Solo film-makers and small video crews need smooth, repeatable camera moves without an assistant. They need a motorised camera slider with a joystick controller, in the 800 mm class, that one person can carry, set on a floor or table, or fix to tripods.

The operator must drive the camera from the controller and read its state on a display. The slider must stop by itself at both ends, at points the user can set. The controller must also be able to drive a powered pan and tilt head later and release the camera's shutter. Many users also slide by hand, so the whole drive must come off and go back on without tools. With the power off, the carriage must hold its place on any slope, with the drive fitted or not.

The slider is used indoors and outdoors in dry weather. It stands on uneven ground and works level, sloping or upright; upright, it is fixed to a support. We expect to make 1,000 a year.

| Target or limit | Value |
|---|---|
| Rail length | 800 mm |
| Driven travel | at least 550 mm |
| Speed at rated load | at least 50 mm/s |
| Payload, slopes up to 30° | 5 kg |
| Payload, upright | 3 kg |
| Rail sag between its ends, on its feet, 5 kg at the middle | at most 1 mm |
| Size set up, without payload or loose leads | at most 1,000 x 250 x 250 mm |
| Mass with controller, without payload | at most 4.5 kg |
| Controller, without plugs | at most 140 x 140 x 80 mm |
| Supply | 12 V, 5.5 x 2.1 mm plug, 8 W at rated load |
| Air temperature | -10 to 45 °C |
| Camera head thread | 3/8-16 |
| Tripod threads | 3/8-16 and 1/4-20 |

## Design

**What the carriage has to pull**

The carriage with its rollers will weigh about 0.3 kg. On a 30° slope, 5.3 kg x 9.81 x sin 30° = 26 N. Upright, 3.3 kg x 9.81 = 32 N, so the upright case sizes the drive. Reaching 62 mm/s in 0.2 s adds under 2 N. The level case, 52 N at the middle of the rail, sizes the rail.

**A rail that is stiff but light**

Two free steel rods are the simplest track. At 12 mm diameter they sag 1.3 mm over 800 mm, which is too much. At 14 mm they sag 0.7 mm, but weigh 1.9 kg and leave no place for tripod threads between their ends.

I choose a 42 x 24 mm extrusion in 6063, with a 6 mm hardened rod in each channel wall. Its second moment is about 19,800 mm⁴ without the rods, so it sags 52 x 800³ / (48 x 69,000 x 19,800) = 0.4 mm. Rail and rods weigh about 1.4 kg. The rods take the rollers' small contacts, which would mark bare aluminium. They are laid in and the lips rolled over them, so no screws interrupt the track.

A plain sliding carriage would add about 9 N of friction on the slope at a coefficient of 0.2. That makes 35 N, too close to what a small motor gives. Four grooved rollers carry the milled 6061 carriage instead. Two have eccentric studs, set from above to take up play.

**Where the drive can go**

The rollers fill 27 mm of the 29 mm channel, so a belt cannot run inside it. A motor on the carriage would add 2.8 N to the upright load and drag a cable. A lead screw needs a nut that must be released before hand use, while a belt runs free once the motor is off. I put a T5 x 10 belt beside the rail, 40 mm off its centre line, with both pulleys in blocks clamped to the end blocks. The drive then has no moving cable.

The belt is endless, with 320 teeth. Its grip carries thrust only, not pretension: eight teeth share the 90 N peak, 11 N each. The pull acts 29 mm beside the centre line, and 37 N x 29 mm = 1.1 N m goes into the rollers.

**Motor, pulley and the gear pair between them**

A 12 V, 32 mm planetary gearmotor gives 0.46 N m at 53 rpm. A 14-tooth pulley has a pitch radius of 11.14 mm. With 0.9 for gears and belt, the thrust is 0.46 x 0.9 / 0.01114 = 37 N, and the speed is 53 x 70 / 60 = 62 mm/s. An 18-tooth pulley would be faster but gives only 29 N, too little upright.

A pulley straight on the motor would put the belt's pull on a gearhead bearing good for about 35 N. Thrust alone exceeds that. So the pulley has its own shaft in two ball bearings, one above and one below the belt. A 1:1 spur pair, module 1 with 32 teeth, joins it to the motor 32 mm away. At rated torque the tooth force is 0.46 / 0.016 / cos 20° = 31 N.

The pair also lets the motor lift away. The gear's hub has six V-notches that find a cross pin in the shaft at any angle. A thumb nut draws them down, and one lever clamps the case on the drive block's spigot.

**Tension, ends and parking**

Each belt block has a tongue in the end block's T-slot and a ratchet lever. Sliding a block before locking it sets the tension.

A microswitch on a movable clamp stands at each end. A ramp under the carriage presses its lever about 5 mm before the carriage meets a rubber buffer. Each switch blocks travel only toward its own end.

The motor has no brake, so a hand screw with a nylon tip locks the carriage against the rail's far wall. At a friction coefficient of 0.25, the 32 N needed takes 130 N on the screw. A firm turn of 0.4 N m gives about 400 N and would hold 100 N.

**Standing on uneven ground**

Cross plates at both ends carry four legs, with feet 842 x 195 mm apart. Legs swing in 15° steps on toothed faces, and threaded feet do the fine levelling. At 2,000 plates and 4,000 legs a year, both are die-cast in A380, which forms teeth and windows in one shot. It asks for 2° of draft outside and 4° on the cores.

**The controller**

The shell is a 100 mm length of 6063 extrusion with slots for the front board. Two moulded halves would put a seam round the grip and need their own board supports. Sheet end plates close it, and rubber bumpers cover the ends. It holds a joystick, three keys, a 128 x 64 display, three motor bridges and two isolated camera outputs. It leans back 16° on rubber feet.

**Making the rest**

Belt blocks, gear case and junction box are milled from 6061, because each needs bearing seats, dowel holes or close fits. Knobs, motor sleeve and cap are turned. Sheet-metal parts are laser-cut. Motor, rollers, bearings, levers, switches and connectors are bought.

**Leads**

The motor's lead is wound round its sleeve. Both limit leads and the camera socket meet in a box beside the drive block, and one lead runs on to the controller. Motor sockets have six poles and the limit socket eight, so neither plug fits the other.

**Assembly and service**

Rods go into the rail first, then the carriage from one end, then the end blocks and slot nuts. Drive and idler blocks follow. The drive pulley is laid in the belt's loop and its shaft dropped through. Legs, motor unit, limit clamps and controller come last.

For hand use, the motor lever and thumb nut free the motor, a thumb screw frees the belt from the carriage, and two levers free the blocks. Hand knobs free the limit clamps.

**Check against the brief**

- Rail length: met, 800 mm.
- Driven travel: met, about 632 mm between switching points, 550 mm needed.
- Speed: 62 mm/s by calculation at rated torque, 50 mm/s needed, but without the voltage lost in the supply's diode and the motor bridge; the speed with that loss is to be worked out.
- Payload on slopes: thrust met by calculation, 26 N of 37 N; the rollers under a tall 5 kg camera are to be tested.
- Payload upright: to be tested. Only 5 N is left for friction and starting, and a tall camera loads the rollers more, so their friction must be worked out too.
- Rail sag: met, 0.4 mm of 1 mm.
- Size: met, about 880 x 214 x 216 mm of 1,000 x 250 x 250 mm.
- Mass: about 3.9 kg by estimate, to be weighed.
- Controller: met, 123 x 120 x 69 mm over feet and stick, of 140 x 140 x 80 mm.
- Supply: 12 V x (0.53 + 0.1) A = 7.6 W of 8 W, through the specified plug; the controller's 0.1 A is an estimate and must be measured first.
- Temperature: to be tested, the display above all.
- Threads: met; 3/8-16 on the carriage, 3/8-16 and 1/4-20 under the rail. Their hold on an upright rail is to be worked out.
- Uneven ground: met; two steps of a leg lift its foot by 15 mm, at most 9 mm in one, and the foot screws in by 10 mm to cover the heights between.
- Drive off without tools: met.
- Settable stops: the clamps can be set by hand. Stopping within the 5 mm is to be tested, and so is the switching itself: the carriage presses the lever only 0.4 mm past its latest trip point.
- Holding with power off: not yet met, and the lock's grip is to be tested. The user must set the lock; otherwise only gearhead friction holds, and nothing once the motor is off, so an upright camera can drop. Before release the slider needs a hold that acts by itself when the power is off, with the drive fitted or not, and that opens for hand use only while its release is held. It may draw no more than the 8 - 7.6 = 0.4 W that the motor and controller leave. To hold without the drive it must sit on the carriage, where no cable runs, so how it opens for driven moves has to be worked out. The model doesn't have this hold.
- Powered head and shutter: outputs are fitted. Three motors like the slide's at rated current take 1.59 A, and with the controller 1.59 + 0.1 = 1.7 A, more than a 1.5 A fuse carries. A resettable fuse also holds only about 60 % of its rating at 60 °C, which the closed shell may reach in air of 45 °C. The model still has the 1.5 A fuse. It must become one of 3 A, whose data sheet has to confirm the 1.8 A there. The diode behind it must then be rated 5 A, and the power leads need 0.5 mm² cores, which are usual for 3 A. The adapter's 2 A is enough for all three motors at rated load, but not if one of them stalls: 1.36 + 2 x 0.53 + 0.1 = 2.5 A. For a powered head the controller must cap the sum at 2 A, or the adapter must give 3 A.
- Control and display: the parts are fitted, but their software isn't in the model; smooth, repeatable moves are to be tested with it.
- Volume: the processes suit 1,000 a year. Cost is not worked out.

Some weak spots stay open. At the 90 N peak the gear force is about 74 N, above the gearhead's rating, so stalls must be short; its maker must allow them, or the current limit must come down. The belt is open, so rain is excluded; against sand it needs a cover, unless the buyer rules sand out. There is no emergency stop; a risk assessment must show whether the power key is enough. The free-standing controller tips at roughly 1.6 N on a key, so it is held in the hand while keys are pressed; for use on a table its back feet must reach further out.

design.py (build123d, millimetres) builds the pieces and their assembly, and ends with product, the parts list, where each made piece names the folder of its shop programs. Its other words: bodies: what moves as one, the first standing still; joins: how the copies of a body hold; joints: a tree, each at 0 in the pose drawn; after: joints that move first; holds_by: the pair that keeps a setting, or hand, or load; lifted: off the floor for this move; stops: copies that meet at the end of a range; couples: gears, screws, belts and cables; followers: pushed along until they touch; cables: drawn only; order: each copy with the way it comes from, and how far; show: about six seconds of the product at work; set: formed after fitting; beside: lies by the product; in_place: wound, tied or threaded where it sits; carries: the load of its use; yearly: how many are made in a year; spec: the ratings, loads, sizes and flows of such a product; turn: leaves its place by turning; drives: what moves each axis; tools: tool points with their payload. Part 1 of 3:

FILE: design.py
"""Motorised camera slider: an 800 mm roller rail on four legs, a belt drive beside it, and a joystick controller."""
from math import acos, asin, atan2, cos, degrees, pi, radians, sin, sqrt, tan

from build123d import *


X, Y, Z = Vector(1, 0, 0), Vector(0, 1, 0), Vector(0, 0, 1)
BASE = (Align.CENTER, Align.CENTER, Align.MIN)
SIDES = (-1, 1)

# Threads: ISO metric, and the 1/4-20 and 3/8-16 UNC tripod threads of ISO 1222
QUARTER, THREE_EIGHTHS = 6.35, 9.525
PITCH = {2: 0.4, 3: 0.5, 4: 0.7, 5: 0.8, 6: 1.0, QUARTER: 25.4 / 20, THREE_EIGHTHS: 25.4 / 16}
TAP_DRILL = {2: 1.6, 3: 2.5, 4: 3.3, 5: 4.2, 6: 5.0, QUARTER: 5.1, THREE_EIGHTHS: 8.0}
CLEAR = {3: 3.4, 4: 4.5, 5: 5.5, 6: 6.6}
SINK = 2.24  # head of an ISO 10642 screw, in diameters
LEAD_IN, EDGE = 0.4, 0.3
M3_DEPTH, M4_DEPTH = 7.5, 9  # of blind threads
DOWEL_D, DOWEL_L, DOWEL_DEPTH, DOWEL_PLAY = 3, 10, 8, 0.1
PRESS, SEAT_N7, SEAT_K5 = 0.02, 0.01, 0.005  # interference of dowels and keys, and of bearings in their bores and on their shaft
SEAT_F7 = 0.03  # play of the upper bearing in its bore, which the motor's lever closes by 0.02 at 2 N m; the belt's pull keeps the ring seated

# Rail
RAIL_L, RAIL_W, RAIL_H, RAIL_Z = 800, 42, 24, 58
CHANNEL_W, CHANNEL_FLOOR = 29, 13.5
VOID_Y, VOID_Z, VOID_R = (6, 18), (3, 11), 1.5
ROD_D, ROD_L, ROD_Y, ROD_Z = 6, RAIL_L - 0.6, 15.5, 19
ROLL_MARK = (3.9, 0.5, 0.23)  # one pair of rolls seats both rods and closes the lips over them: its V's distance from the rod's axis, width, depth
TRIPOD_HOLES = {THREE_EIGHTHS: (-293, 10), QUARTER: (-277, 27, 220, 288)}
END_SCREWS = (11, 29)  # from the rail's end
LEVEL_X, LEVEL_D, LEVEL_SEAT, LEVEL_H, LEVEL_SUNK = 45, 9, 9.1, 6, 5.5
TICK_STEP, TICK_LENGTHS, TICK_DEPTH = 5, (2.5, 4.5), 0.2

# End blocks
END_W, END_T, END_TOP, SHOE_L, SHOE_T, END_ROOT_R, SHOE_NOSE = 48, 9, 26, 52, 11, 0.6, 4
SLOT_MOUTH, SLOT_LIP, SLOT_W, SLOT_DEPTH = 5.5, 2.5, 7.5, 8.5
SHOE_BORE, SHOE_BORE_DEPTH = 9.5, 5.5
HUB_Z, PEG_Y, PEG_D, PEG_L, PEG_HOLE, PEG_DEPTH = 12, 8, 4, 3, 4.3, 4
ACCESSORY_DEPTH = 6
BUFFER_D, BUFFER_L, BUFFER_Z = 6, 5, 18  # in line with the near rollers

# Cross plates and legs
PLATE_T, ARM_T, ARM_R, PIVOT_Y, PIVOT_DROP = 5, 8, 8, 81, 11
CROWN_Y, CROWN_Z, ARM_ROOT = 32, 14, 52
ARM_SLOT = (62, 20, 8)  # middle, length, width
PLATE_WINDOW = ((20, -7.5), (34, -7.5), (34, -3), (27.5, 3.5), (20, 3.5))
DRAFT, CORE_DRAFT = 2, 4
LEG_T, LEG_R, LEG_REACH, POST_W, POST_TOP, POST_BOTTOM, POST_STOCK = 8, 7.5, 16.5, 9, -12.5, -25.5, 0.5
LEG_SWINGS = ((-208, 89), (-89, 168), (-208, 89), (-89, 208))  # until the lock nut meets the cross plate, or the gear case
LEG_SLOT = ((7, -10), (9.3, -13), 4)  # middle, centre of one end, width
BALL_D, FOOT_STUD_L, FOOT_STUD_Z = 18, 40, 8
NUT_D, NUT_T = 19, 5
ROSETTE_TEETH, ROSETTE_RISE, ROSETTE_GAP = 24, 0.125, 0.1  # a tooth's height for each mm of radius; the faces stand apart, so that the flanks bear
ROSETTE_R, ROSETTE_GROOVE_R, LEG_LIFT = (3.3, 6.2), (2.5, 6.5), 1
WHEEL_D, WHEEL_T, WHEEL_HUB_D, WHEEL_HUB_T, DISH_D, DISH_DEPTH, WHEEL_EDGE = 40, 8, 14, 2, 26, 2, 0.6
STAR_D, STAR_H, STAR_STUD, STAR_SLACK = 20, 11, 16, 540  # slack: degrees that free the teeth

# Belt drive: T5 x 10 belt to ISO 17396 on 14-tooth pulleys
BELT_PITCH, BELT_W, BELT_Y, BELT_Z = 5, 10, -40, 70
BELT_LAND_R, BELT_BACK_R, BELT_TOOTH = 10.75, 11.75, (2.65, 1.8, 1.2)  # tooth: root, tip, height
PULLEY_TEETH, PULLEY_D, PULLEY_GROOVE = 14, 21.4, (3.2, 2.0, 1.3)
PITCH_R = PULLEY_TEETH * BELT_PITCH / (2 * pi)
DRIVE_X, CENTRES = -384, 765
IDLER_X = DRIVE_X + CENTRES
PULLEY_H, FLANGE_D, FLANGE_T, FLANGE_SEAT, FLANGE_PLAY = 14, 24, 1.5, 16.5, 0.03
STAKE_LIP, STAKE_GROOVE = 0.5, (7.5, 0.8, 0.35)  # groove: radius, width, depth
PULLEY_Z = BELT_Z - PULLEY_H / 2
PULLEY_NOSE = (10.5, 0.7)

# Carriage
CAR_X, CAR_Z, CAR_L, CAR_H, CAR_R = 188.5, 83, 73, 20.5, 3
BELT_PLATE_T = 3
CAR_NEAR, CAR_FAR = BELT_Y + BELT_BACK_R + BELT_PLATE_T, 30
KEEL_L, KEEL_FAR, KEEL_H = 69, 17.5, 12.5
RAMP_X, RAMP_Y, RAMP_W, RAMP_ANGLE = CAR_L / 2 + 1, 22, 5.3, 30  # under both ends of the overhang, for the limit switches' levers
LUG_W, LUG_Y, LUG_DROP, LUG_R, LUG_ROOT_R = 16, (30.5, 38), 11, 1.2, 6.5  # carries the lock screw, which bears on the rail level with the rods
LOCK_Z, LOCK_STUD_L, LOCK_GAP, LOCK_KNOB_GAP = RAIL_Z + ROD_Z - CAR_Z, 25, 0.8, 2  # the lock stands one turn open
ROLLER_D, ROLLER_W, ROLLER_ROOT, ROLLER_RING, ROLLER_THROW = 17, 8, 15, 10, 0.4  # stud-type track roller with two rows of balls
ROLLER_ARCH_R, ROLLER_CONTACT = 3.3, 30  # its groove is a gothic arch, which bears on the rod at two points
ROLLER_Y = ROD_Y - ROD_D / 2 - ROLLER_ROOT / 2
ROLLERS = ((-27, -ROLLER_Y), (27, -ROLLER_Y), (-12, ROLLER_Y), (12, ROLLER_Y))
FIXED_STUDS, ECCENTRIC_STUDS = ROLLERS[:2], [(x + ROLLER_THROW, y) for x, y in ROLLERS[2:]]
FIXED_STUD_L, ECCENTRIC_STUD_L, ECCENTRIC_HOLE, NUT_WELL_D, NUT_WELL_DEPTH = 7, 19, 4.1, 12, 9  # the play is set from above, with the head off
ROLLER_Z = RAIL_Z + ROD_Z - ROLLER_W / 2
HEAD_STUD_L, HEAD_STUD_UP, HEAD_THREAD_DEPTH = 20, 9.5, 11
THUMB_Z, THUMB_D, THUMB_H = 10.5, 14, 10
CAR_DOWEL_X, CAR_DOWEL_Z, DOWEL_SEAT_DEPTH, DOWEL_SLOT_L = 14, 4, 2.2, 4  # two dowels take the belt's pull, in a blind hole and a blind slot of the plate
BELT_PLATE_W, BELT_PLATE_Z, BELT_PLATE_R = 40, (62.5, 101), 3
GRIP_T, GRIP_TOP, GRIP_SCREW_X, GRIP_SCREW_Z, GRIP_TEETH = 5, 83.5, 15, 79.3, 8
GRIP_CHANNEL, GRIP_GROOVE, GRIP_GROOVE_Z = (10.6, 0.9), (2.7, 17, 2.4), 68.2  # width, depth (squeezes the belt's back by 0.1); width, length, depth

# Drive block and idler block, each about its pulley's axis
BLOCK_W, BLOCK_Z, BLOCK_R, CAVE_W, CAVE_FLOOR = 32, 47, 1.5, 28, 62
LEVER_Z = RAIL_Z - SHOE_T / 2
TONGUE_W, TONGUE_H, TONGUE_GAP = 5.3, 2, 8  # runs in the T-slot's mouth and takes the belt's moment
DRIVE_BLOCK_X, DRIVE_TOP, DRIVE_LEVER_X = (-17, 17), 85, -5
DRIVE_CAVE_W, CAVE_ROOF, CAVE_BACK, CAVE_R = 27, 78, -12.5, 3.2  # its back and corners centre the pulley for the shaft
SPIGOT_D, SPIGOT_TOP, SPIGOT_FLAT = 28, 97.5, 13
BEARINGS = {"6800": (10, 19, 5, 12.9), "688": (8, 16, 5, 10.6), "695": (5, 13, 4, 7.6)}  # bore, outside, width, inner ring
UPPER_BEARING_Z, LOWER_BEARING_Z, THROAT_D, BEARING_RELIEF = 80, 57, 16.5, (12, 0.5)  # the upper one sits in the solid block, under the spigot that the lever clamps
CIRCLIP_Z = UPPER_BEARING_Z + BEARINGS["6800"][2]
CIRCLIP_GROOVE, CIRCLIP_W = (20, 1.1), 2.2  # groove to DIN 472 for a 19 mm bore; the clip is an inverted one, whose lugs clear the gear's hub
IDLER_BLOCK_X, IDLER_LEVER_X, COVER_T = (-13.5, 20.5), 10, 4
SPACER_D, SPACER_BORE, SPACER_T, END_PLAY = 7, 5.1, 1, 0.4
IDLER_TOP = PULLEY_Z + PULLEY_H + SPACER_T + END_PLAY
COVER_SCREWS = [(16.3, side * 11.5) for side in SIDES]
AXLE_D, AXLE_L, AXLE_Z, AXLE_DEPTH, AXLE_SOCKET = 5, 24, 56.5, 6.5, (5.1, 2.6)  # an h8 pin, on which the bearings slide
IDLER_WAIST, IDLER_SLEEVE = 11.5, (5.9, 11, 1)  # sleeve between the bearings' inner rings: length, the collar that centres it for the axle, length of each nose
SLOT_NUT = (20, 7, 5)
LEVER_HUB_D, LEVER_HUB_L, LEVER_REACH = 11, 23, 38

# Drive shaft and spur pair
HUB_BORE, SHAFT_D, SHAFT_COLLAR_D, SHAFT_TOP, SHAFT_THREAD_L = 8, 7.97, 12, 124, 8.5
SHAFT_RELIEF = (3.8, 2)  # diameter, length
KEY_W, KEY_L, KEY_FLOOR, KEYWAY_TO = 2, 10, 2.8, 5  # DIN 6885 A 2 x 2 x 10
MODULE, GEAR_TEETH, GEAR_Z, GEAR_W, GEAR_HUB_D, BACKLASH = 1, 32, 100, 6, 14, 0.1
GEAR_BOTTOM, GEAR_TOP, PINION_TOP, PINION_SCREW_Z = 87.5, 116.5, 111.8, 108.7
CROWN_CUTS, CROWN_DEPTH, DRIVE_PIN_L = 3, 3.6, 14  # square V-notches across the gear's hub, which find the shaft's cross pin at any angle
DRIVE_PIN_Z = GEAR_BOTTOM + CROWN_DEPTH - DOWEL_D / sqrt(2)
GEAR_CENTRES = MODULE * GEAR_TEETH
THUMB_NUT_D, THUMB_NUT_H, THUMB_NUT_NECK = 15, 14, (11, 3.5, 6)  # neck: diameter, from, to

# Gear case and motor
MOTOR_X = DRIVE_X - GEAR_CENTRES
CASE_W, CASE_NOSE, CASE_R, CASE_SPLIT, CASE_ROOF, CASE_TOP, CASE_EDGE = 42, 22, 14, 98, 112.5, 116, 0.6
CASE_SEAM, CASE_SEAM_D = (-20, -CASE_W / 2 - 0.4), 1.8  # the upright groove in the near side
GEAR_ROOM_D, ROOF_HOLE_D, SPIGOT_PLAY = 36, 14.6, 0.05
CASE_SCREWS = [(-GEAR_CENTRES / 2, side * 15.8) for side in SIDES]
CASE_DOWELS = [(14.5, side * 14.8) for side in SIDES]
WELL_X, WELL_D, WELL_DEPTH = -34, 30, 10.5  # saves weight
CASE_BORE, CASE_BORE_DEPTH, CASE_LEVER_Z, KEY_HOLE_D = 7.5, 4.5, 89.5, 3.5
MOTOR_D, GEARHEAD_L, CAN_L, ENCODER_L, MOTOR_PILOT, MOTOR_PCD = 32, 33.4, 38.6, 15, (16, 2), 26  # 32 mm planetary gearmotor
MOTOR_SHAFT_D, MOTOR_SHAFT_L, MOTOR_FLAT = 6, 16.3, 2.5
MOTOR_SCREWS = [(MOTOR_PCD / 2 * cos(radians(a)), MOTOR_PCD / 2 * sin(radians(a))) for a in (45, 135, 225, 315)]
SLEEVE_D, SLEEVE_BORE, SLEEVE_L, SLEEVE_RING = 38, 32.2, 85, (59, 0.8, 0.3, 0.2)  # ring groove: height, width, depth, break of its edges
SLEEVE_SCREWS, CAP_SCREW_Z, LEAD_TURN = (7, 25), 81, 156
CAP_H, CAP_R = 15, 4
CAP_SPIGOT_D, CAP_SPIGOT_L, CAP_BORE, CAP_ROOM, LEAD_HOLE_Z = 32.1, 8, 28, 13, 7  # the lead leaves above the encoder
ENCODER_HEADER_X, ENCODER_HEADER = -1, (9.6, 13.9, 4.8)  # JST PH, 6 ways, 2 A, side entry, with its plug
CAP_LOOP_R = 6  # tightest bend of the motor lead's cores under the cap
GROMMET_HOLE, WIDE_GROMMET_HOLE, GROMMET_LIP, LEAD_D = 6, 8, 1.2, 3  # each hole passes the plug of its lead, the cap's the crimped contacts before they go into theirs

# Junction box, from the drive block's face
BOX_L, BOX_Y, BOX_Z, BOX_R, LID_T = 56, (-50, -24.5), (43, 57.5), 1.5, 1.5
BOX_ROOM_X, BOX_ROOM_Y, BOX_FLOOR, BOX_ROOM_R = (3, 53), (-47, -31), 45.5, 3.2
BOX_SCREW, BOX_DOWEL_Y, LID_SCREWS = (-39, 52), -28, ((16, -27.8), (40, -27.8))
BOX_SOCKET = (41, 51)
BOX_GLANDS = (((12, -42), WIDE_GROMMET_HOLE), ((49, -42.5), GROMMET_HOLE))  # for the controller's lead and the near limit's
JUNCTION_BOARD, JUNCTION_AT, JUNCTION_SCREW = (27, 13), (31.5, -37.7), (1, -3.7)  # the room's back wall keeps it from turning
JUNCTION_HEADERS, JUNCTION_HEADER_H = ((-8, -3.2), (0.5, 3.2), (9, 3.2), (-9, 3.2)), 4.3  # controller, near limit, far limit, release: JST SH of 6, 2, 3 and 4 ways
SOCKET_THREAD, SOCKET_PITCH = 10, 0.75  # mounting thread of a panel socket whose face is M8 to IEC 61076-2-104
MOTOR_POLES, LIMIT_POLES, RELEASE_POLES = 6, 8, 3  # no plug enters a socket of another kind

# Limit units, about their clamp screws
LIMIT_X, LIMIT_Z = {-1: -370, 1: 362.5}, 86.5
LIMIT_ARM, LIMIT_TAIL, LIMIT_TOP, LIMIT_Y = 41, 8.5, 6, (19, 29)
LIMIT_ARM_BOTTOM, LIMIT_BOTTOM, LIMIT_STUD_HOLE = -6.5, -16, 5.3
LEDGE_Z = RAIL_Z + RAIL_H - LIMIT_Z  # the plate's ledge lies on the rail's top and sets the switch's height
TENON_W, TENON_PLAY, TENON_Y = 10, 0.06, (18.5, 22.5)  # the jaw's tenon keys the plate against the knob's drag
JAW_W, JAW_BACK, JAW_SCREW_Y = 11, 6.5, 11.5
JAW_TOE, JAW_FACE, JAW_HEEL, JAW_GAP, JAW_DRAW, JAW_BUFFER = -14.5, 14.1, 4, 0.7, 0.2, (11, 1.5)
SWITCH_X, SWITCH_Z, SWITCH_HOLES, SWITCH_SIZE = -25, -0.5, 9.5, (19.8, 6.4, 10.2)  # subminiature microswitch, DIN 41635 B
SWITCH_SEAT_Y, SWITCH_SEAT_L = LIMIT_Y[1] - SWITCH_SIZE[1], SWITCH_SIZE[0] + 0.4
# The lever's curl trips the switch 10.7 +- 0.8 above its holes, and the carriage presses it down to 9.5
SWITCH_HINGE, SWITCH_LEVER_L, SWITCH_CURL_R, SWITCH_LEVER_RISE = (-8, 7.8), 17.5, 1.65, 11
KNOB_D, KNOB_T, KNOB_STUD_L, KNOB_SPACER = 27, 8, 35, (12, 18, 4, 2.5)  # spacer: neck, collar, length, collar's length
TRAVEL = tuple(LIMIT_X[side] - side * (JAW_W / 2 + BUFFER_L + KEEL_L / 2) for side in SIDES)  # to the buffers on the jaws; the switches trip 5 sooner

# Controller, about the middle of its shell's lower end; its face looks along -y
SHELL_W, SHELL_D, SHELL_H, SHELL_R, SHELL_WALL = 118, 41, 100, 15, 2.5
FACE_WALL = 3
FLUTE_W, FLUTE_ANGLES, FLUTE_SIDE = 1.6, range(0, 73, 12), (-2.75, 0, 2.75)
PORTS, PORT_D, PORT_BOSS_D, PORT_SLIT = [(i * 42, j * 16) for i in SIDES for j in SIDES], 2.3, 5.2, 1.2
OVERLAY_W, OVERLAY_H, OVERLAY_T = 87, 94, 0.5
VIEW, VIEW_Z = (51, 26.5), 77.5
PANE, PANE_R, PANE_PLAY, PANE_LEDGE = (57, 32.5, 1.5), 2.5, 0.3, 2  # it lies on a ledge of the shell
STICK_AT, STICK_HOLE, BEZEL_D = (-16, 31), 25, 30
KEYS, KEY_CAP_D, KEY_HOLE = ((28, 37), (20, 37), (28, 23)), 6.5, 6.9
KEY_CAP_H, KEY_CAP_WALL, KEY_BRIM, TACT_H, KEY_TRAVEL = 5.8, 1.2, (7.7, 1), 5, 0.25
KEY_PLAY, KEY_PIN_D = 0.5, 1.8  # the brim stands this far behind the face, so that no tolerance holds a switch down
SOCKET_Z, SOCKETS, JACK_X, JACK_THREAD, JACK_PITCH = 20, (16, 0, -16, -32), 32, 8, 1  # as seen from the back; the second socket is the limits'
PANEL_PLAY, PANEL_NUT_T = 0.2, 2
END_PLATE_T, INSERT_D, INSERT_KNURL = 2, 9, 0.1
BUMPER_WALL, BUMPER_SKIRT, BUMPER_FLOOR, BUMPER_RIM, BUMPER_RIM_W, BUMPER_EDGE, BUMPER_STRETCH = 2.5, 9, 2, 4, 4.5, 1, 0.7
BUMPER_GAP, BUMPER_PAD_D, BUMPER_HOLE_D = 62, 24, 6.2
BUMPER_WAIST, BUMPER_RECESS = (88, 0.5), ((14, 37), (8, 13), 0.8)  # the front lies back between the corners: width, depth; recess in the floor: x, y, depth
SCALLOP, SCALLOP_STEP, SCALLOP_DEPTH = (13, 9, 3), 17.5, 0.7  # width, height, corner
BOARD_T, BOARD_PLAY = 1.6, 0.15  # boards
FRONT_BOARD, FRONT_BOARD_Y, BOARD_RIB = (108, 99.4), -10.5, (51.5, 1.8)
POWER_BOARD, POWER_BOARD_Z, STANDOFF_L = (90, 56), 69, 10
POWER_BOARD_Y = FRONT_BOARD_Y + BOARD_T + STANDOFF_L
STANDOFFS = [(i * 40, POWER_BOARD_Z + j * 23) for i in SIDES for j in SIDES]
STICK_CLEARANCE, DISPLAY = 27, (60, 38, 6)
HEADER_Z, HEADER_MOUTH, MOTOR_HEADERS, SUPPLY_HEADER_X = 47.5, 41.3, (20.5, 5, -10.5, -26), 32
LINK_FRONT, LINK_POWER, STICK_HEADER = (-20, 10), (-16, 89), (39, 14)
PROP_FOOT_D, PROP_FOOT_L, PROP_FOOT_R, PROP_FOOT_X = 10, 10, 4, 44
BACK_FOOT_X = 37
DESK_AT, DESK_TURN, DESK_LEAN = (-107.5, -220), 40, 16

# Payload: fluid head, camera and microphone, about the head's axis on the carriage's top
PAN, TILT_AT, QUICK_PLATE_Z, LENS_Z, SHOE_AT = 47, (3, 40.5), 99.5, 134.5, (33, 194)
MICROPHONE_AXIS, COIL_AT, COIL_L = Pos(0, 0, 48) * Rot(Y=-5), (32, -16, -18), 60
CRADLE_RIBS, CRADLE_SCREWS, MICROPHONE_PLUG = (-16, -4.5, 11, 23), ((-11, 34), (19, 37)), (22, -51, 31)


# Features that many pieces share

def place(at, z=Z, x=None):
    """A position whose own z and x axes point as given."""
    return Location(Plane(origin=at, x_dir=x, z_dir=z))


def polar(r, angle):
    return r * cos(radians(angle)), r * sin(radians(angle))


def bore(at, along, d, depth, lead_in=0.0):
    """Cuts a flat-bottomed hole into the open part."""
    with Locations(place(at, along)):
        Cylinder(d / 2, depth, align=BASE, mode=Mode.SUBTRACT)
        if lead_in:
            Cone(d / 2 + lead_in, d / 2, lead_in, align=BASE, mode=Mode.SUBTRACT)


def point_length(d):
    return d / 2 / tan(radians(59))


def drilled(at, along, d, depth):
    """Cuts a blind hole that ends in the drill's point."""
    bore(at, along, d, depth)
    with Locations(place(Vector(at) + along * depth, along)):
        Cone(d / 2, 0, point_length(d), align=BASE, mode=Mode.SUBTRACT)


def pilot_depth(m, depth):
    return depth + 2 * PITCH[m]


def tapped(at, along, m, depth):
    """Cuts a blind thread, plain at its major diameter, and the drilled hole under it."""
    drilled(at, along, TAP_DRILL[m], pilot_depth(m, depth))
    bore(at, along, m, depth)


def countersunk(at, along, m, depth):
    bore(at, along, CLEAR[m], depth, (SINK * m - CLEAR[m]) / 2)


def turned(points):
    """A solid of revolution about z, from its outline as (radius, z)."""
    with BuildPart() as part:
        with BuildSketch(Plane.XZ):
            Polygon(*points, align=None)
        revolve(axis=Axis.Z)
    return part.part


def disc_outline(d, z0, z1, edge):
    """The rim of a turned disc with both edges chamfered."""
    return [(d / 2 - edge, z0), (d / 2, z0 + edge), (d / 2, z1 - edge), (d / 2 - edge, z1)]


def slab(xs, ys, r):
    """A rectangle between two x and two y, with round corners."""
    with BuildSketch() as sketch:
        with Locations((sum(xs) / 2, sum(ys) / 2)):
            RectangleRounded(xs[1] - xs[0], ys[1] - ys[0], r)
    return sketch.sketch


def rounded_polygon(points, r):
    with BuildSketch() as sketch:
        Polygon(*points, align=None)
        fillet(sketch.vertices(), r)
    face = sketch.sketch.face()
    return face if face.normal_at().Z > 0 else -face


def level(z):
    return Plane.XY.offset(z)


# The slider

def rail_section(rolled=True):
    """Seen from the +x end: y to the right, z up. As extruded, the rods' grooves are open to the channel."""
    mark_z, mark_w, mark_depth = ROLL_MARK
    with BuildSketch() as section:
        Rectangle(RAIL_W, RAIL_H, align=(Align.CENTER, Align.MIN))
        with Locations((0, CHANNEL_FLOOR)):
            Rectangle(CHANNEL_W, RAIL_H, align=(Align.CENTER, Align.MIN), mode=Mode.SUBTRACT)
        fillet(section.vertices(), 0.6)
        with Locations(*[(side * ROD_Y, ROD_Z) for side in SIDES]):
            Circle(ROD_D / 2, mode=Mode.SUBTRACT)
        if rolled:
            with Locations(*[Location((side * (CHANNEL_W / 2), ROD_Z + lip * mark_z), -90 * side) for side in SIDES for lip in SIDES]):
                Polygon((-mark_w / 2, 0), (mark_w / 2, 0), (0, mark_depth), align=None, mode=Mode.SUBTRACT)
        else:
            with Locations((0, ROD_Z)):
                Rectangle(2 * ROD_Y, ROD_D, mode=Mode.SUBTRACT)
        with Locations(*[(side * sum(VOID_Y) / 2, sum(VOID_Z) / 2) for side in SIDES]):
            RectangleRounded(VOID_Y[1] - VOID_Y[0], VOID_Z[1] - VOID_Z[0], VOID_R, mode=Mode.SUBTRACT)
    return section.sketch


def end_screw_places():
    return [side * (RAIL_L / 2 - inset) for side in SIDES for inset in END_SCREWS]


def tick_places(long):
    return [x - RAIL_L / 2 for x in range(TICK_STEP, RAIL_L, TICK_STEP) if (x % (2 * TICK_STEP) == 0) == long]


def tick(length):
    """The V that a pointed cutter leaves, from the channel's edge outward."""
    with BuildPart() as groove:
        with BuildSketch(Plane.XZ):
            Polygon((0, -TICK_DEPTH), (2 * TICK_DEPTH, TICK_DEPTH), (-2 * TICK_DEPTH, TICK_DEPTH), align=None)
        extrude(amount=-length)
        with Locations((0, length, -TICK_DEPTH)):
            Cone(0, 2 * TICK_DEPTH, 2 * TICK_DEPTH, align=BASE)
    return groove.part


def make_rail(rolled=True):
    with BuildPart() as rail:
        extrude(Plane.YZ * rail_section(rolled), RAIL_L / 2, both=True)
        for thread, places in {**TRIPOD_HOLES, 5: end_screw_places()}.items():
            with Locations(*[(x, 0, 0) for x in places]):
                Cylinder(thread / 2, CHANNEL_FLOOR, align=BASE, mode=Mode.SUBTRACT)
        bore((LEVEL_X, 0, CHANNEL_FLOOR), -Z, LEVEL_SEAT, LEVEL_SUNK)
        for long, length in enumerate(TICK_LENGTHS):
            groove = tick(length)
            with Locations(*[(x, CHANNEL_W / 2, RAIL_H) for x in tick_places(bool(long))]):
                add(groove, mode=Mode.SUBTRACT)
    return rail.part


def make_guide_rod():
    with BuildPart() as rod:
        Cylinder(ROD_D / 2, ROD_L)
    return rod.part


def end_block_section():
    """Seen from -y: the upright that closes the rail, and the shoe under it, with a relief for the rail's edge."""
    with BuildSketch() as section:
        Polygon((-SHOE_L, SHOE_NOSE - SHOE_T), (SHOE_NOSE - SHOE_L, -SHOE_T), (END_T, -SHOE_T), (END_T, END_TOP), (0, END_TOP), (0, 0), (-SHOE_L, 0), align=None)
        fillet([v for v in section.vertices() if (v.X, v.Y) != (0, 0)], 1)
        Circle(END_ROOT_R, mode=Mode.SUBTRACT)
    return section.sketch


def make_end_block():
    with BuildPart() as block:
        extrude(Plane.XZ * end_block_section(), END_W / 2, both=True)
        with BuildSketch(Plane.YZ):
            for side in SIDES:
                with Locations((side * (END_W - SLOT_LIP) / 2, -SHOE_T / 2)):
                    Rectangle(SLOT_LIP, SLOT_MOUTH)
                with Locations((side * (END_W - SLOT_LIP - SLOT_DEPTH) / 2, -SHOE_T / 2)):
                    Rectangle(SLOT_DEPTH - SLOT_LIP, SLOT_W)
        extrude(amount=SHOE_L, both=True, mode=Mode.SUBTRACT)
        for inset in END_SCREWS:
            bore((-inset, 0, -SHOE_T), Z, CLEAR[5], SHOE_T)
            bore((-inset, 0, -SHOE_T), Z, SHOE_BORE, SHOE_BORE_DEPTH)
        bore((END_T, 0, HUB_Z), -X, 6, END_T)
        for side in SIDES:
            drilled((END_T, side * PEG_Y, HUB_Z), -X, PEG_HOLE, PEG_DEPTH)
        tapped((END_T / 2, 0, END_TOP), -Z, QUARTER, ACCESSORY_DEPTH)
    return block.part


def rosette(radii):
    """A ring of square V-teeth on z = 0, which grow with the radius."""
    with BuildPart() as tooth:
        for r in radii:
            with BuildSketch(Plane.YZ.offset(r)):
                Polygon((-ROSETTE_RISE * r, 0), (ROSETTE_RISE * r, 0), (0, ROSETTE_RISE * r), align=None)
        loft(ruled=True)
    with BuildPart() as teeth:
        with PolarLocations(0, ROSETTE_TEETH):
            add(tooth.part)
    return teeth.part


def cross_plate_outline():
    arm_top, bottom = ARM_R - PIVOT_DROP, -ARM_R - PIVOT_DROP
    with BuildSketch() as outline:
        Polygon((-PIVOT_Y, bottom), (PIVOT_Y, bottom), (PIVOT_Y, arm_top), (ARM_ROOT, arm_top), (CROWN_Y, CROWN_Z),
                (-CROWN_Y, CROWN_Z), (-ARM_ROOT, arm_top), (-PIVOT_Y, arm_top), align=None)
        fillet([v for v in outline.vertices() if abs(v.X) < PIVOT_Y - 1], 5)
        with Locations(*[(side * PIVOT_Y, -PIVOT_DROP) for side in SIDES]):
            Circle(ARM_R)
    return outline.sketch


def cross_plate_cores():
    """The die's pins for the windows and the slots in the arms."""
    with BuildPart() as cores:
        for side in SIDES:
            extrude(rounded_polygon([(side * x, y) for x, y in PLATE_WINDOW], 2.5), PLATE_T, taper=CORE_DRAFT)
            with BuildSketch():
                with Locations((side * ARM_SLOT[0], -PIVOT_DROP)):
                    SlotOverall(*ARM_SLOT[1:])
            extrude(amount=ARM_T, taper=CORE_DRAFT)
    return cores.part


def make_cross_plate(machined=True):
    """Die-cast; its flat inner face is the parting."""
    with BuildPart() as plate:
        extrude(cross_plate_outline(), ARM_T, taper=DRAFT)
        step = ARM_T - PLATE_T
        with BuildSketch(Plane.XZ):
            Polygon((step - ARM_ROOT, PLATE_T), (ARM_ROOT - step, PLATE_T), (ARM_ROOT + step, ARM_T + step), (-ARM_ROOT - step, ARM_T + step), align=None)
        extrude(amount=2 * CROWN_Y, both=True, mode=Mode.SUBTRACT)
        add(cross_plate_cores(), mode=Mode.SUBTRACT)
        teeth = rosette(ROSETTE_R)
        with Locations(*[(side * PIVOT_Y, -PIVOT_DROP, ARM_T) for side in SIDES]):
            add(teeth)
        for side in SIDES:
            with Locations(place((side * PEG_Y, 0, 0), -Z)):
                Cone(PEG_D / 2, PEG_D / 2 - PEG_L * tan(radians(CORE_DRAFT)), PEG_L, align=BASE)
        if machined:
            bore((0, 0, 0), Z, CLEAR[6], PLATE_T)
            for side in SIDES:
                bore((side * PIVOT_Y, -PIVOT_DROP, 0), Z, 5, ARM_T)
    return plate.part


def leg_core():
    """What the die's lower half forms: the window, and the grooves for the cross plate's teeth."""
    with BuildPart() as core:
        with BuildSketch():
            SlotCenterPoint(*LEG_SLOT)
        extrude(amount=LEG_T, taper=CORE_DRAFT)
        add(Pos(Z=-ROSETTE_GAP) * rosette(ROSETTE_GROOVE_R))
    return core.part


def make_leg(machined=True):
    """Die-cast, with stock on the end of its post. Both faces have grooves, as it is turned over for the other side."""
    inner, outer, bottom = LEG_REACH - POST_W / 2, LEG_REACH + POST_W / 2, POST_BOTTOM - POST_STOCK
    with BuildPart() as leg:
        with BuildSketch() as outline:
            Polygon(polar(LEG_R, 225), (inner, POST_BOTTOM + 4.5), (inner, bottom), (outer, bottom), (outer, POST_TOP), (inner + 1.5, POST_TOP), polar(LEG_R, 25), align=None)
            fillet([v for v in outline.vertices() if v.X == inner and v.Y > POST_BOTTOM], 5)
            fillet([v for v in outline.vertices() if (v.X, v.Y) == (outer, POST_TOP)], 1.5)
            Circle(LEG_R)
        extrude(amount=LEG_T, taper=DRAFT)
        add(leg_core(), mode=Mode.SUBTRACT)
        add(place((0, 0, LEG_T + ROSETTE_GAP), -Z, X) * rosette(ROSETTE_GROOVE_R), mode=Mode.SUBTRACT)
        if machined:
            split(bisect_by=Plane.XZ.offset(-POST_BOTTOM), keep=Keep.BOTTOM)
            bore((0, 0, 0), Z, CLEAR[5], LEG_T)
            bore((LEG_REACH, POST_BOTTOM, LEG_T / 2), Y, 5, POST_TOP - POST_BOTTOM)
    return leg.part


def handwheel_outline():
    return [(3, 0), (WHEEL_HUB_D / 2, 0), (WHEEL_HUB_D / 2, WHEEL_HUB_T), *disc_outline(WHEEL_D, WHEEL_HUB_T, WHEEL_T, WHEEL_EDGE),
            (DISH_D / 2 + WHEEL_EDGE, WHEEL_T), (DISH_D / 2, WHEEL_T - WHEEL_EDGE), (DISH_D / 2, WHEEL_T - DISH_DEPTH), (3, WHEEL_T - DISH_DEPTH)]


def make_handwheel():
    return turned(handwheel_outline())


def make_lock_nut():
    return turned([(2.5, 0), *disc_outline(NUT_D, 0, NUT_T, LEAD_IN), (2.5, NUT_T)])


def carriage_outlines():
    """The top plate with its ear, the keel under it, and the lug that hangs from the ear."""
    lug = slab((-LUG_W / 2, LUG_W / 2), LUG_Y, LUG_R)
    with BuildSketch() as top:
        add(slab((-CAR_L / 2, CAR_L / 2), (CAR_NEAR, CAR_FAR), CAR_R))
        add(slab((-LUG_W / 2, LUG_W / 2), (0, LUG_Y[1]), LUG_R))
        fillet([v for v in top.vertices() if abs(v.Y - CAR_FAR) < 0.01 and abs(v.X) < LUG_W], LUG_ROOT_R)
    return top.sketch, slab((-KEEL_L / 2, KEEL_L / 2), (CAR_NEAR, KEEL_FAR), CAR_R), lug


def ramp_cut():
    """What a pointed cutter takes as it runs along the carriage's end, about the place where it stops."""
    height = RAMP_W * tan(radians(RAMP_ANGLE))
    with BuildPart() as cut:
        with BuildSketch(Plane.XZ):
            Polygon((-RAMP_W, 0), (RAMP_W, 0), (0, height), align=None)
        extrude(amount=RAMP_Y - LUG_Y[1])
        Cone(RAMP_W, 0, height, align=BASE)
    return cut.part


def make_carriage():
    (top, keel, lug), ramp = carriage_outlines(), ramp_cut()
    with BuildPart() as carriage:
        extrude(keel, KEEL_H)
        extrude(level(KEEL_H) * top, CAR_H - KEEL_H)
        chamfer(carriage.edges().group_by(Axis.Z)[-1], CASE_EDGE)
        extrude(level(-LUG_DROP) * lug, LUG_DROP + KEEL_H)
        bore((0, LUG_Y[0], LOCK_Z), Y, 5, LUG_Y[1] - LUG_Y[0])
        with Locations(*[(side * RAMP_X, RAMP_Y, KEEL_H) for side in SIDES]):
            add(ramp, mode=Mode.SUBTRACT)
        bore((0, 0, 0), Z, THREE_EIGHTHS, CAR_H)
        for x, y in FIXED_STUDS:
            tapped((x, y, 0), Z, 4, M4_DEPTH)
        for x, y in ECCENTRIC_STUDS:
            bore((x, y, 0), Z, ECCENTRIC_HOLE, CAR_H)
            bore((x, y, CAR_H), -Z, NUT_WELL_D, NUT_WELL_DEPTH)
        tapped((0, CAR_NEAR, THUMB_Z), Y, 4, M4_DEPTH)
        for side in SIDES:
            drilled((side * CAR_DOWEL_X, CAR_NEAR, CAR_DOWEL_Z), Y, DOWEL_D - PRESS, DOWEL_DEPTH)
    return carriage.part


# The belt drive

def pulley_section():
    mouth, root, depth = PULLEY_GROOVE
    rim, floor = sqrt((PULLEY_D / 2) ** 2 - (mouth / 2) ** 2), PULLEY_D / 2 - depth
    with BuildSketch() as section:
        Circle(PULLEY_D / 2)
        with PolarLocations(0, PULLEY_TEETH, 180 / PULLEY_TEETH):
            Polygon((floor, root / 2), (floor, -root / 2), (rim, -mouth / 2), (PULLEY_D / 2 + 1, 0), (rim, mouth / 2), align=None, mode=Mode.SUBTRACT)
    return section.sketch


def flange_seat(end, inward):
    r = (FLANGE_SEAT - FLANGE_PLAY) / 2
    return [(r, end), (r, end + inward * FLANGE_T)]


def staked_seat(end, inward):
    """The ring punch leaves a groove, and spreads the seat's edge into the flange's countersink."""
    ((r, _), root), (middle, width, depth) = flange_seat(end, inward), STAKE_GROOVE
    return [(middle - width / 2, end), (middle, end + inward * depth), (middle + width / 2, end), (r + STAKE_LIP, end), (r, end + inward * STAKE_LIP), root]


def pulley_blank(staked):
    """A length of toothed bar with a seat for a flange at each end."""
    seat = staked_seat if staked else flange_seat
    with BuildPart() as blank:
        add(turned([(0, 0), *seat(0, 1), *reversed(seat(PULLEY_H, -1)), (0, PULLEY_H)]))
        extrude(level(FLANGE_T) * pulley_section(), PULLEY_H - 2 * FLANGE_T)
    return blank.part


def make_drive_pulley(staked=True):
    nose_d, nose = PULLEY_NOSE
    with BuildPart() as pulley:
        add(pulley_blank(staked))
        with Locations((0, 0, -nose)):
            Cylinder(nose_d / 2, nose, align=BASE)
        bore((0, 0, PULLEY_H), -Z, HUB_BORE, PULLEY_H + nose, LEAD_IN)
        with Locations((0, 0, -nose)):
            Box(KEYWAY_TO, KEY_W, PULLEY_H + nose, align=(Align.MIN, Align.CENTER, Align.MIN), mode=Mode.SUBTRACT)
    return pulley.part


def make_idler_pulley(staked=True):
    _, outside, width, _ = BEARINGS["695"]
    with BuildPart() as pulley:
        add(pulley_blank(staked))
        bore((0, 0, 0), Z, IDLER_WAIST, PULLEY_H)
        bore((0, 0, 0), Z, outside - SEAT_N7, width, EDGE)
        bore((0, 0, PULLEY_H), -Z, outside - SEAT_N7, width, EDGE)
    return pulley.part


def make_pulley_flange():
    with BuildPart() as flange:
        Cylinder(FLANGE_D / 2, FLANGE_T, align=BASE)
        bore((0, 0, FLANGE_T), -Z, FLANGE_SEAT, FLANGE_T, STAKE_LIP)
    return flange.part


def make_idler_spacer():
    return make_ring(SPACER_BORE, SPACER_D, SPACER_T)


def idler_sleeve_outline():
    (length, collar, nose), bore_r, r = IDLER_SLEEVE, SPACER_BORE / 2, SPACER_D / 2
    return [(bore_r, length), (r, length), (r, length - nose), (collar / 2, length - nose), (collar / 2, nose), (r, nose), (r, 0), (bore_r, 0)]


def make_idler_sleeve():
    return turned(idler_sleeve_outline())


def block_outline(xs, tongue=0.0):
    return slab(xs, (-BLOCK_W / 2, BLOCK_W / 2 + tongue), BLOCK_R)


def cut_tongue(lever_x):
    """Cuts back the face toward the rail, all but the tongue, and drills the hole for the lever's stud."""
    with BuildSketch(Plane.XZ.offset(-BLOCK_W / 2)) as relief:
        with Locations((lever_x, LEVER_Z)):
            Rectangle(2 * BLOCK_W, 3 * BLOCK_W)
            Rectangle(2 * BLOCK_W, TONGUE_W, mode=Mode.SUBTRACT)
            Rectangle(TONGUE_GAP, TONGUE_W)
    extrude(relief.sketch, -TONGUE_H, mode=Mode.SUBTRACT)
    bore((lever_x, -BLOCK_W / 2, LEVER_Z), Y, CLEAR[5], BLOCK_W)


def drive_block_outlines():
    """The block, the spigot with its flat, and the cave as seen from +x."""
    with BuildSketch() as spigot:
        Circle(SPIGOT_D / 2 - SPIGOT_PLAY / 2)
        split(bisect_by=Plane.XZ.offset(SPIGOT_FLAT), keep=Keep.BOTTOM)
    return block_outline(DRIVE_BLOCK_X, TONGUE_H), spigot.sketch, Plane.YZ * slab((-DRIVE_CAVE_W / 2, DRIVE_CAVE_W / 2), (CAVE_FLOOR, CAVE_ROOF), CAVE_R)


def make_drive_block():
    """The pulley slides into the cave in the belt's loop, and the shaft with its upper bearing drops through it; both seats are bored from above."""
    _, upper_d, _, _ = BEARINGS["6800"]
    _, lower_d, lower_w, _ = BEARINGS["688"]
    (outline, spigot, cave), face = drive_block_outlines(), DRIVE_BLOCK_X[1]
    with BuildPart() as block:
        extrude(level(BLOCK_Z) * outline, DRIVE_TOP - BLOCK_Z)
        extrude(level(DRIVE_TOP) * spigot, SPIGOT_TOP - DRIVE_TOP)
        chamfer(block.edges().group_by(Axis.Z)[-1], LEAD_IN)
        extrude(Pos(CAVE_BACK) * cave, face - CAVE_BACK, mode=Mode.SUBTRACT)
        bore((0, 0, SPIGOT_TOP), -Z, THROAT_D, SPIGOT_TOP - CAVE_ROOF)
        bore((0, 0, SPIGOT_TOP), -Z, upper_d + SEAT_F7, SPIGOT_TOP - UPPER_BEARING_Z, LEAD_IN)
        bore((0, 0, CIRCLIP_Z), Z, *CIRCLIP_GROOVE)
        bore((0, 0, CAVE_FLOOR), -Z, lower_d - SEAT_N7, lower_w)
        bore((0, 0, LOWER_BEARING_Z), -Z, *BEARING_RELIEF)
        cut_tongue(DRIVE_LEVER_X)
        tapped((face, BOX_SCREW[0] - BELT_Y, BOX_SCREW[1]), -X, 4, M4_DEPTH)
        drilled((face, BOX_DOWEL_Y - BELT_Y, BOX_SCREW[1]), -X, DOWEL_D - PRESS, DOWEL_DEPTH)
    return block.part


def idler_cave():
    with BuildSketch() as cave:
        with Locations((-CAVE_W / 4, 0)):
            SlotCenterToCenter(CAVE_W / 2, CAVE_W)
    return cave.sketch


def make_idler_block():
    with BuildPart() as block:
        extrude(level(BLOCK_Z) * block_outline(IDLER_BLOCK_X, TONGUE_H), IDLER_TOP - BLOCK_Z)
        extrude(level(CAVE_FLOOR) * idler_cave(), IDLER_TOP - CAVE_FLOOR, mode=Mode.SUBTRACT)
        drilled((0, 0, CAVE_FLOOR), -Z, AXLE_D - PRESS, AXLE_DEPTH)
        for x, y in COVER_SCREWS:
            tapped((x, y, IDLER_TOP), -Z, 3, M3_DEPTH)
        cut_tongue(IDLER_LEVER_X)
    return block.part


def make_idler_cover():
    with BuildPart() as cover:
        extrude(block_outline(IDLER_BLOCK_X), COVER_T)
        chamfer(cover.edges().group_by(Axis.Z)[-1], LEAD_IN)
        bore((0, 0, 0), Z, *AXLE_SOCKET)
        for x, y in COVER_SCREWS:
            countersunk((x, y, COVER_T), -Z, 3, COVER_T)
    return cover.part


def make_slot_nut():
    length, width, thickness = SLOT_NUT
    with BuildPart() as nut:
        with BuildSketch():
            RectangleRounded(length, width, 1)
        extrude(amount=thickness)
        Hole(2.5)
    return nut.part


def shaft_outline():
    collar, root, relief = (PULLEY_Z + PULLEY_H, UPPER_BEARING_Z), SHAFT_RELIEF[0] / 2, SHAFT_RELIEF[1]
    seat_top, neck = CIRCLIP_Z, SHAFT_TOP - SHAFT_THREAD_L
    r, seat_r, c = SHAFT_D / 2, (BEARINGS["6800"][0] + SEAT_K5) / 2, LEAD_IN
    return [(0, LOWER_BEARING_Z), (r - 0.6, LOWER_BEARING_Z), (r, LOWER_BEARING_Z + 0.6), (r, collar[0]), (SHAFT_COLLAR_D / 2, collar[0]), (SHAFT_COLLAR_D / 2, collar[1]),
            (seat_r, collar[1]), (seat_r, seat_top - c), (seat_r - c, seat_top), (r, seat_top), (r, neck - c), (r - c, neck),
            (root, neck), (root, neck + relief), (2.5, neck + relief), (2.5, SHAFT_TOP - 0.6), (root, SHAFT_TOP), (0, SHAFT_TOP)]


def make_drive_shaft():
    with BuildPart() as shaft:
        add(turned(shaft_outline()))
        with BuildSketch(Plane.YZ.offset(KEY_FLOOR)):
            with Locations((0, BELT_Z)):
                SlotOverall(KEY_L, KEY_W - PRESS, rotation=90)
        extrude(amount=KEY_W, mode=Mode.SUBTRACT)
        bore((SHAFT_D / 2, 0, DRIVE_PIN_Z), -X, DOWEL_D - PRESS, SHAFT_D)
    return shaft.part


def spur_section(turn=0.0):
    """Involute teeth of 20 degrees; the first stands at the angle turn from +x."""
    pitch_r = MODULE * GEAR_TEETH / 2
    base_r, root_r, tip_r = pitch_r * cos(radians(20)), pitch_r - 1.25 * MODULE, pitch_r + MODULE
    involute = lambda r: tan(acos(base_r / r)) - acos(base_r / r)
    half = lambda r: degrees((pi * MODULE / 2 - BACKLASH) / (2 * pitch_r) + involute(pitch_r) - involute(max(r, base_r)))
    with BuildSketch() as section:
        with BuildLine():
            for k in range(GEAR_TEETH):
                middle, step = turn + 360 * k / GEAR_TEETH, 360 / GEAR_TEETH
                for side in SIDES:
                    ThreePointArc(*[polar(r, middle + side * half(r)) for r in (root_r, pitch_r, tip_r)])
                ThreePointArc(*[polar(tip_r, middle + side * half(tip_r)) for side in (-1, 0, 1)])
                ThreePointArc(polar(root_r, middle + half(root_r)), polar(root_r, middle + step / 2), polar(root_r, middle + step - half(root_r)))
        make_face()
    return section.sketch


def make_output_gear():
    """It lies loose in the gear case until the thumb nut draws its notches down onto the cross pin."""
    with BuildPart() as notch:
        with BuildSketch(Plane.YZ):
            Polygon((-CROWN_DEPTH - 1, -1), (CROWN_DEPTH + 1, -1), (0, CROWN_DEPTH), align=None)
        extrude(amount=GEAR_HUB_D, both=True)
    with BuildPart() as gear:
        add(turned([(0, GEAR_BOTTOM), (GEAR_HUB_D / 2, GEAR_BOTTOM), *disc_outline(GEAR_HUB_D, GEAR_BOTTOM, GEAR_TOP, LEAD_IN)[2:], (0, GEAR_TOP)]))
        extrude(level(GEAR_Z) * spur_section(180 / GEAR_TEETH), GEAR_W)
        bore((0, 0, GEAR_BOTTOM), Z, HUB_BORE, GEAR_TOP - GEAR_BOTTOM)
        for k in range(CROWN_CUTS):
            add(Pos(Z=GEAR_BOTTOM) * Rot(Z=180 * k / CROWN_CUTS) * notch.part, mode=Mode.SUBTRACT)
    return gear.part


def make_pinion():
    with BuildPart() as pinion:
        extrude(level(GEAR_Z) * spur_section(), GEAR_W)
        with Locations((0, 0, GEAR_Z)):
            Cylinder(GEAR_HUB_D / 2, PINION_TOP - GEAR_Z, align=BASE)
        bore((0, 0, PINION_TOP), -Z, MOTOR_SHAFT_D, PINION_TOP - GEAR_Z, LEAD_IN)
        bore((0, 0, PINION_SCREW_Z), Y, 4, GEAR_HUB_D / 2)
    return pinion.part


def thumb_nut_neck():
    """From under the head down to the foot."""
    d, low, high = THUMB_NUT_NECK
    flare = (THUMB_NUT_D - d) / 2
    return [(THUMB_NUT_D / 2, high + flare), (d / 2, high), (d / 2, low), (THUMB_NUT_D / 2, low - flare)]


def make_thumb_nut():
    """A knurled head on a flared foot; in red, it is the knob of the carriage's lock."""
    disc = disc_outline(THUMB_NUT_D, 0, THUMB_NUT_H, CASE_EDGE)
    return turned([(2.5, 0), *disc[:2], *reversed(thumb_nut_neck()), *disc[2:], (2.5, THUMB_NUT_H)])


def case_outline():
    """Round about the motor, with a blunt nose beyond the pulley's axis."""
    with BuildSketch() as outline:
        with Locations((-GEAR_CENTRES, 0)):
            Rectangle(GEAR_CENTRES + CASE_NOSE, CASE_W, align=(Align.MIN, Align.CENTER))
            Circle(CASE_W / 2)
        fillet([v for v in outline.vertices() if v.X > 0], CASE_R)
    return outline.sketch


def gear_room():
    with BuildSketch() as room:
        with Locations((0, 0), (-GEAR_CENTRES, 0)):
            Circle(GEAR_ROOM_D / 2)
        fillet([v for v in room.vertices() if abs(v.X + GEAR_CENTRES / 2) < 1], 1.5)
    return room.sketch

def make_gear_case():
    motor = -GEAR_CENTRES
    with BuildPart() as case:
        extrude(level(CASE_SPLIT) * case_outline(), CASE_TOP - CASE_SPLIT)
        chamfer(case.edges().group_by(Axis.Z)[-1], CASE_EDGE)
        bore((*CASE_SEAM, CASE_SPLIT), Z, CASE_SEAM_D, CASE_TOP - CASE_SPLIT)
        extrude(level(CASE_SPLIT) * gear_room(), CASE_ROOF - CASE_SPLIT, mode=Mode.SUBTRACT)
        bore((0, 0, CASE_TOP), -Z, ROOF_HOLE_D, CASE_TOP - CASE_ROOF)
        bore((motor, 0, CASE_TOP), -Z, MOTOR_PILOT[0] + SPIGOT_PLAY, CASE_TOP - CASE_ROOF, LEAD_IN)
        for x, y in MOTOR_SCREWS:
            countersunk((motor + x, y, CASE_ROOF), Z, 3, CASE_TOP - CASE_ROOF)
        for x, y in CASE_SCREWS:
            tapped((x, y, CASE_SPLIT), Z, 4, M4_DEPTH)
        for x, y in CASE_DOWELS:
            drilled((x, y, CASE_SPLIT), Z, DOWEL_D - PRESS, DOWEL_DEPTH)
        bore((motor, CASE_W / 2, PINION_SCREW_Z), -Y, KEY_HOLE_D, 5)  # for the key of the pinion's set screw
    return case.part


def make_case_base():
    """The lever's stud comes through its wall and bears on the spigot's flat."""
    with BuildPart() as base:
        extrude(level(DRIVE_TOP) * case_outline(), CASE_SPLIT - DRIVE_TOP)
        bore((0, 0, DRIVE_TOP), Z, SPIGOT_D, CASE_SPLIT - DRIVE_TOP, LEAD_IN)
        bore((*CASE_SEAM, DRIVE_TOP), Z, CASE_SEAM_D, CASE_SPLIT - DRIVE_TOP)
        bore((WELL_X, 0, CASE_SPLIT), -Z, WELL_D, WELL_DEPTH)
        for x, y in CASE_SCREWS:
            bore((x, y, DRIVE_TOP), Z, CLEAR[4], CASE_SPLIT - DRIVE_TOP)
            bore((x, y, DRIVE_TOP), Z, CASE_BORE, CASE_BORE_DEPTH)
        for x, y in CASE_DOWELS:
            drilled((x, y, CASE_SPLIT), -Z, DOWEL_D + DOWEL_PLAY / 2, DOWEL_DEPTH)
        bore((0, -CASE_W / 2, CASE_LEVER_Z), Y, 5, CASE_W / 2)
    return base.part


def make_motor_sleeve():
    """The hand lifts the motor by it, so both ends and the ring groove have broken edges."""
    ring_z, ring_w, ring_depth, ring_edge = SLEEVE_RING
    with BuildPart() as sleeve:
        Cylinder(SLEEVE_D / 2, SLEEVE_L, align=BASE)
        chamfer(sleeve.edges().filter_by(GeomType.CIRCLE), EDGE)
        with Locations((0, 0, ring_z)):
            add(make_ring(SLEEVE_D - 2 * ring_depth, SLEEVE_D, ring_w), mode=Mode.SUBTRACT)
        chamfer(sleeve.edges(Select.LAST).filter_by(GeomType.CIRCLE).group_by(SortBy.RADIUS)[-1], ring_edge)
        bore((0, 0, 0), Z, SLEEVE_BORE, SLEEVE_L, LEAD_IN)
        bore((0, 0, SLEEVE_L), -Z, SLEEVE_BORE, SLEEVE_L, LEAD_IN)
        for z in (*SLEEVE_SCREWS, CAP_SCREW_Z):
            bore((0, 0, z), X, 3, SLEEVE_D / 2)
    return sleeve.part


def cap_spigot():
    r = CAP_SPIGOT_D / 2
    return [(r - LEAD_IN, -CAP_SPIGOT_L), (r, LEAD_IN - CAP_SPIGOT_L), (r, 0), (SLEEVE_D / 2, 0)]


def make_motor_cap():
    """It slips into the sleeve without turning, once the lead is plugged into the encoder, and a set screw holds it."""
    with BuildPart() as cap:
        add(turned([(0, -CAP_SPIGOT_L), *cap_spigot(), (SLEEVE_D / 2, CAP_H), (0, CAP_H)]))
        fillet(cap.edges().sort_by(Axis.Z)[-1], CAP_R)
        bore((0, 0, -CAP_SPIGOT_L), Z, CAP_BORE, CAP_SPIGOT_L + CAP_ROOM)
        bore((0, 0, LEAD_HOLE_Z), X, WIDE_GROMMET_HOLE, SLEEVE_D / 2)
    return cap.part


def belt_plate_outline():
    return Plane.XZ * slab((-BELT_PLATE_W / 2, BELT_PLATE_W / 2), BELT_PLATE_Z, BELT_PLATE_R)


def dowel_seats():
    width, z = DOWEL_D + DOWEL_PLAY / 2, CAR_Z + CAR_DOWEL_Z
    with BuildSketch(Plane.XZ) as seats:
        with Locations((-CAR_DOWEL_X, z)):
            Circle(width / 2)
        with Locations((CAR_DOWEL_X, z)):
            SlotOverall(DOWEL_SLOT_L, width)
    return seats.sketch


def make_belt_plate():
    """Drawn as it stands: z is the height above the floor, and it lies against the carriage at y = 0."""
    with BuildPart() as plate:
        extrude(belt_plate_outline(), BELT_PLATE_T)
        bore((0, 0, CAR_Z + THUMB_Z), -Y, CLEAR[4], BELT_PLATE_T)
        extrude(dowel_seats(), DOWEL_SEAT_DEPTH, mode=Mode.SUBTRACT)
        for side in SIDES:
            bore((side * GRIP_SCREW_X, 0, GRIP_SCREW_Z), -Y, 3, BELT_PLATE_T)
    return plate.part


def grip_grooves():
    return [(k - (GRIP_TEETH - 1) / 2) * BELT_PITCH for k in range(GRIP_TEETH)]


def grip_outline():
    return Plane.XZ * slab((-BELT_PLATE_W / 2, BELT_PLATE_W / 2), (BELT_PLATE_Z[0], GRIP_TOP), 2)


def make_belt_grip():
    with BuildPart() as grip:
        extrude(grip_outline(), GRIP_T)
        with BuildSketch(Plane.XZ):
            with Locations((0, BELT_Z)):
                Rectangle(BELT_PLATE_W, GRIP_CHANNEL[0])
        extrude(amount=GRIP_CHANNEL[1], mode=Mode.SUBTRACT)
        with BuildSketch(Plane.XZ):
            with Locations(*[(x, GRIP_GROOVE_Z) for x in grip_grooves()]):
                SlotOverall(GRIP_GROOVE[1], GRIP_GROOVE[0], rotation=90)
        extrude(amount=GRIP_GROOVE[2], mode=Mode.SUBTRACT)
        for side in SIDES:
            countersunk((side * GRIP_SCREW_X, -GRIP_T, GRIP_SCREW_Z), Y, 3, GRIP_T)
    return grip.part


def box_outline():
    return slab((0, BOX_L), BOX_Y, BOX_R)


def junction_screw():
    return JUNCTION_AT[0] + JUNCTION_SCREW[0], JUNCTION_AT[1] + JUNCTION_SCREW[1], BOX_FLOOR


def make_junction_box():
    """Joins the leads of both limit switches and the camera's release to the controller's lead."""
    with BuildPart() as box:
        extrude(level(BOX_Z[0]) * box_outline(), BOX_Z[1] - BOX_Z[0])
        extrude(level(BOX_FLOOR) * slab(BOX_ROOM_X, BOX_ROOM_Y, BOX_ROOM_R), BOX_Z[1] - BOX_FLOOR, mode=Mode.SUBTRACT)
        for x, y in LID_SCREWS:
            tapped((x, y, BOX_Z[1]), -Z, 3, M3_DEPTH)
        for (x, y), d in BOX_GLANDS:
            bore((x, y, BOX_FLOOR), -Z, d, BOX_FLOOR - BOX_Z[0])
        bore(junction_screw(), -Z, 2, BOX_FLOOR - BOX_Z[0])
        bore((0, *BOX_SCREW), X, CLEAR[4], BOX_ROOM_X[0])
        drilled((0, BOX_DOWEL_Y, BOX_SCREW[1]), X, DOWEL_D + 2 * DOWEL_PLAY, DOWEL_DEPTH)
        bore((BOX_L, *BOX_SCREW), -X, GROMMET_HOLE, BOX_L - BOX_ROOM_X[1])
        bore((BOX_SOCKET[0], BOX_Y[0], BOX_SOCKET[1]), Y, SOCKET_THREAD, BOX_ROOM_Y[0] - BOX_Y[0])
    return box.part


def make_junction_lid():
    with BuildPart() as lid:
        extrude(box_outline(), LID_T)
        with Locations(*LID_SCREWS):
            Hole(CLEAR[3] / 2)
    return lid.part


def make_junction_board():
    """It has copper on its upper side only, and lies flat on the box's floor."""
    with BuildPart() as board:
        with BuildSketch():
            Rectangle(*JUNCTION_BOARD)
            with Locations(JUNCTION_SCREW):
                Circle(1.1, mode=Mode.SUBTRACT)
        extrude(amount=BOARD_T)
    return board.part


def switch_holes():
    return [(SWITCH_X + side * SWITCH_HOLES / 2, SWITCH_Z) for side in SIDES]


def limit_outline(hand=1):
    """Seen from the rail."""
    corners = [(-LIMIT_ARM, LIMIT_ARM_BOTTOM), (-LIMIT_TAIL, LIMIT_BOTTOM), (LIMIT_TAIL, LIMIT_BOTTOM), (LIMIT_TAIL, LIMIT_TOP), (3 - LIMIT_ARM, LIMIT_TOP), (-LIMIT_ARM, LIMIT_TOP - 3)]
    return Plane.XZ.offset(-LIMIT_Y[1]) * rounded_polygon([(hand * x, z) for x, z in corners], 1.5)


def make_limit_plate():
    """For the idler's end, with y from the rail's middle: a ledge for the rail's top, a slot for the jaw's tenon, and a seat for the switch."""
    height = 2 * (LIMIT_TOP - LIMIT_BOTTOM)
    with BuildPart() as plate:
        extrude(limit_outline(), LIMIT_Y[1] - LIMIT_Y[0])
        with Locations((0, RAIL_W / 2, LEDGE_Z)):
            Box(3 * LIMIT_ARM, RAIL_W, height, align=(Align.CENTER, Align.MAX, Align.MAX), mode=Mode.SUBTRACT)
        with Locations((0, TENON_Y[1])):
            Box(TENON_W, RAIL_W, height, align=(Align.CENTER, Align.MAX, Align.CENTER), mode=Mode.SUBTRACT)
        with Locations((SWITCH_X, SWITCH_SEAT_Y)):
            Box(SWITCH_SEAT_L, RAIL_W, height, align=(Align.CENTER, Align.MIN, Align.CENTER), mode=Mode.SUBTRACT)
        bore((0, 0, 0), Y, LIMIT_STUD_HOLE, LIMIT_Y[1])
        for x, z in switch_holes():
            bore((x, 0, z), Y, 2, LIMIT_Y[1])
    return plate.part


def make_left_limit_plate():
    with BuildPart() as plate:
        add(make_limit_plate())
        mirror(about=Plane.YZ, mode=Mode.REPLACE)
    return plate.part
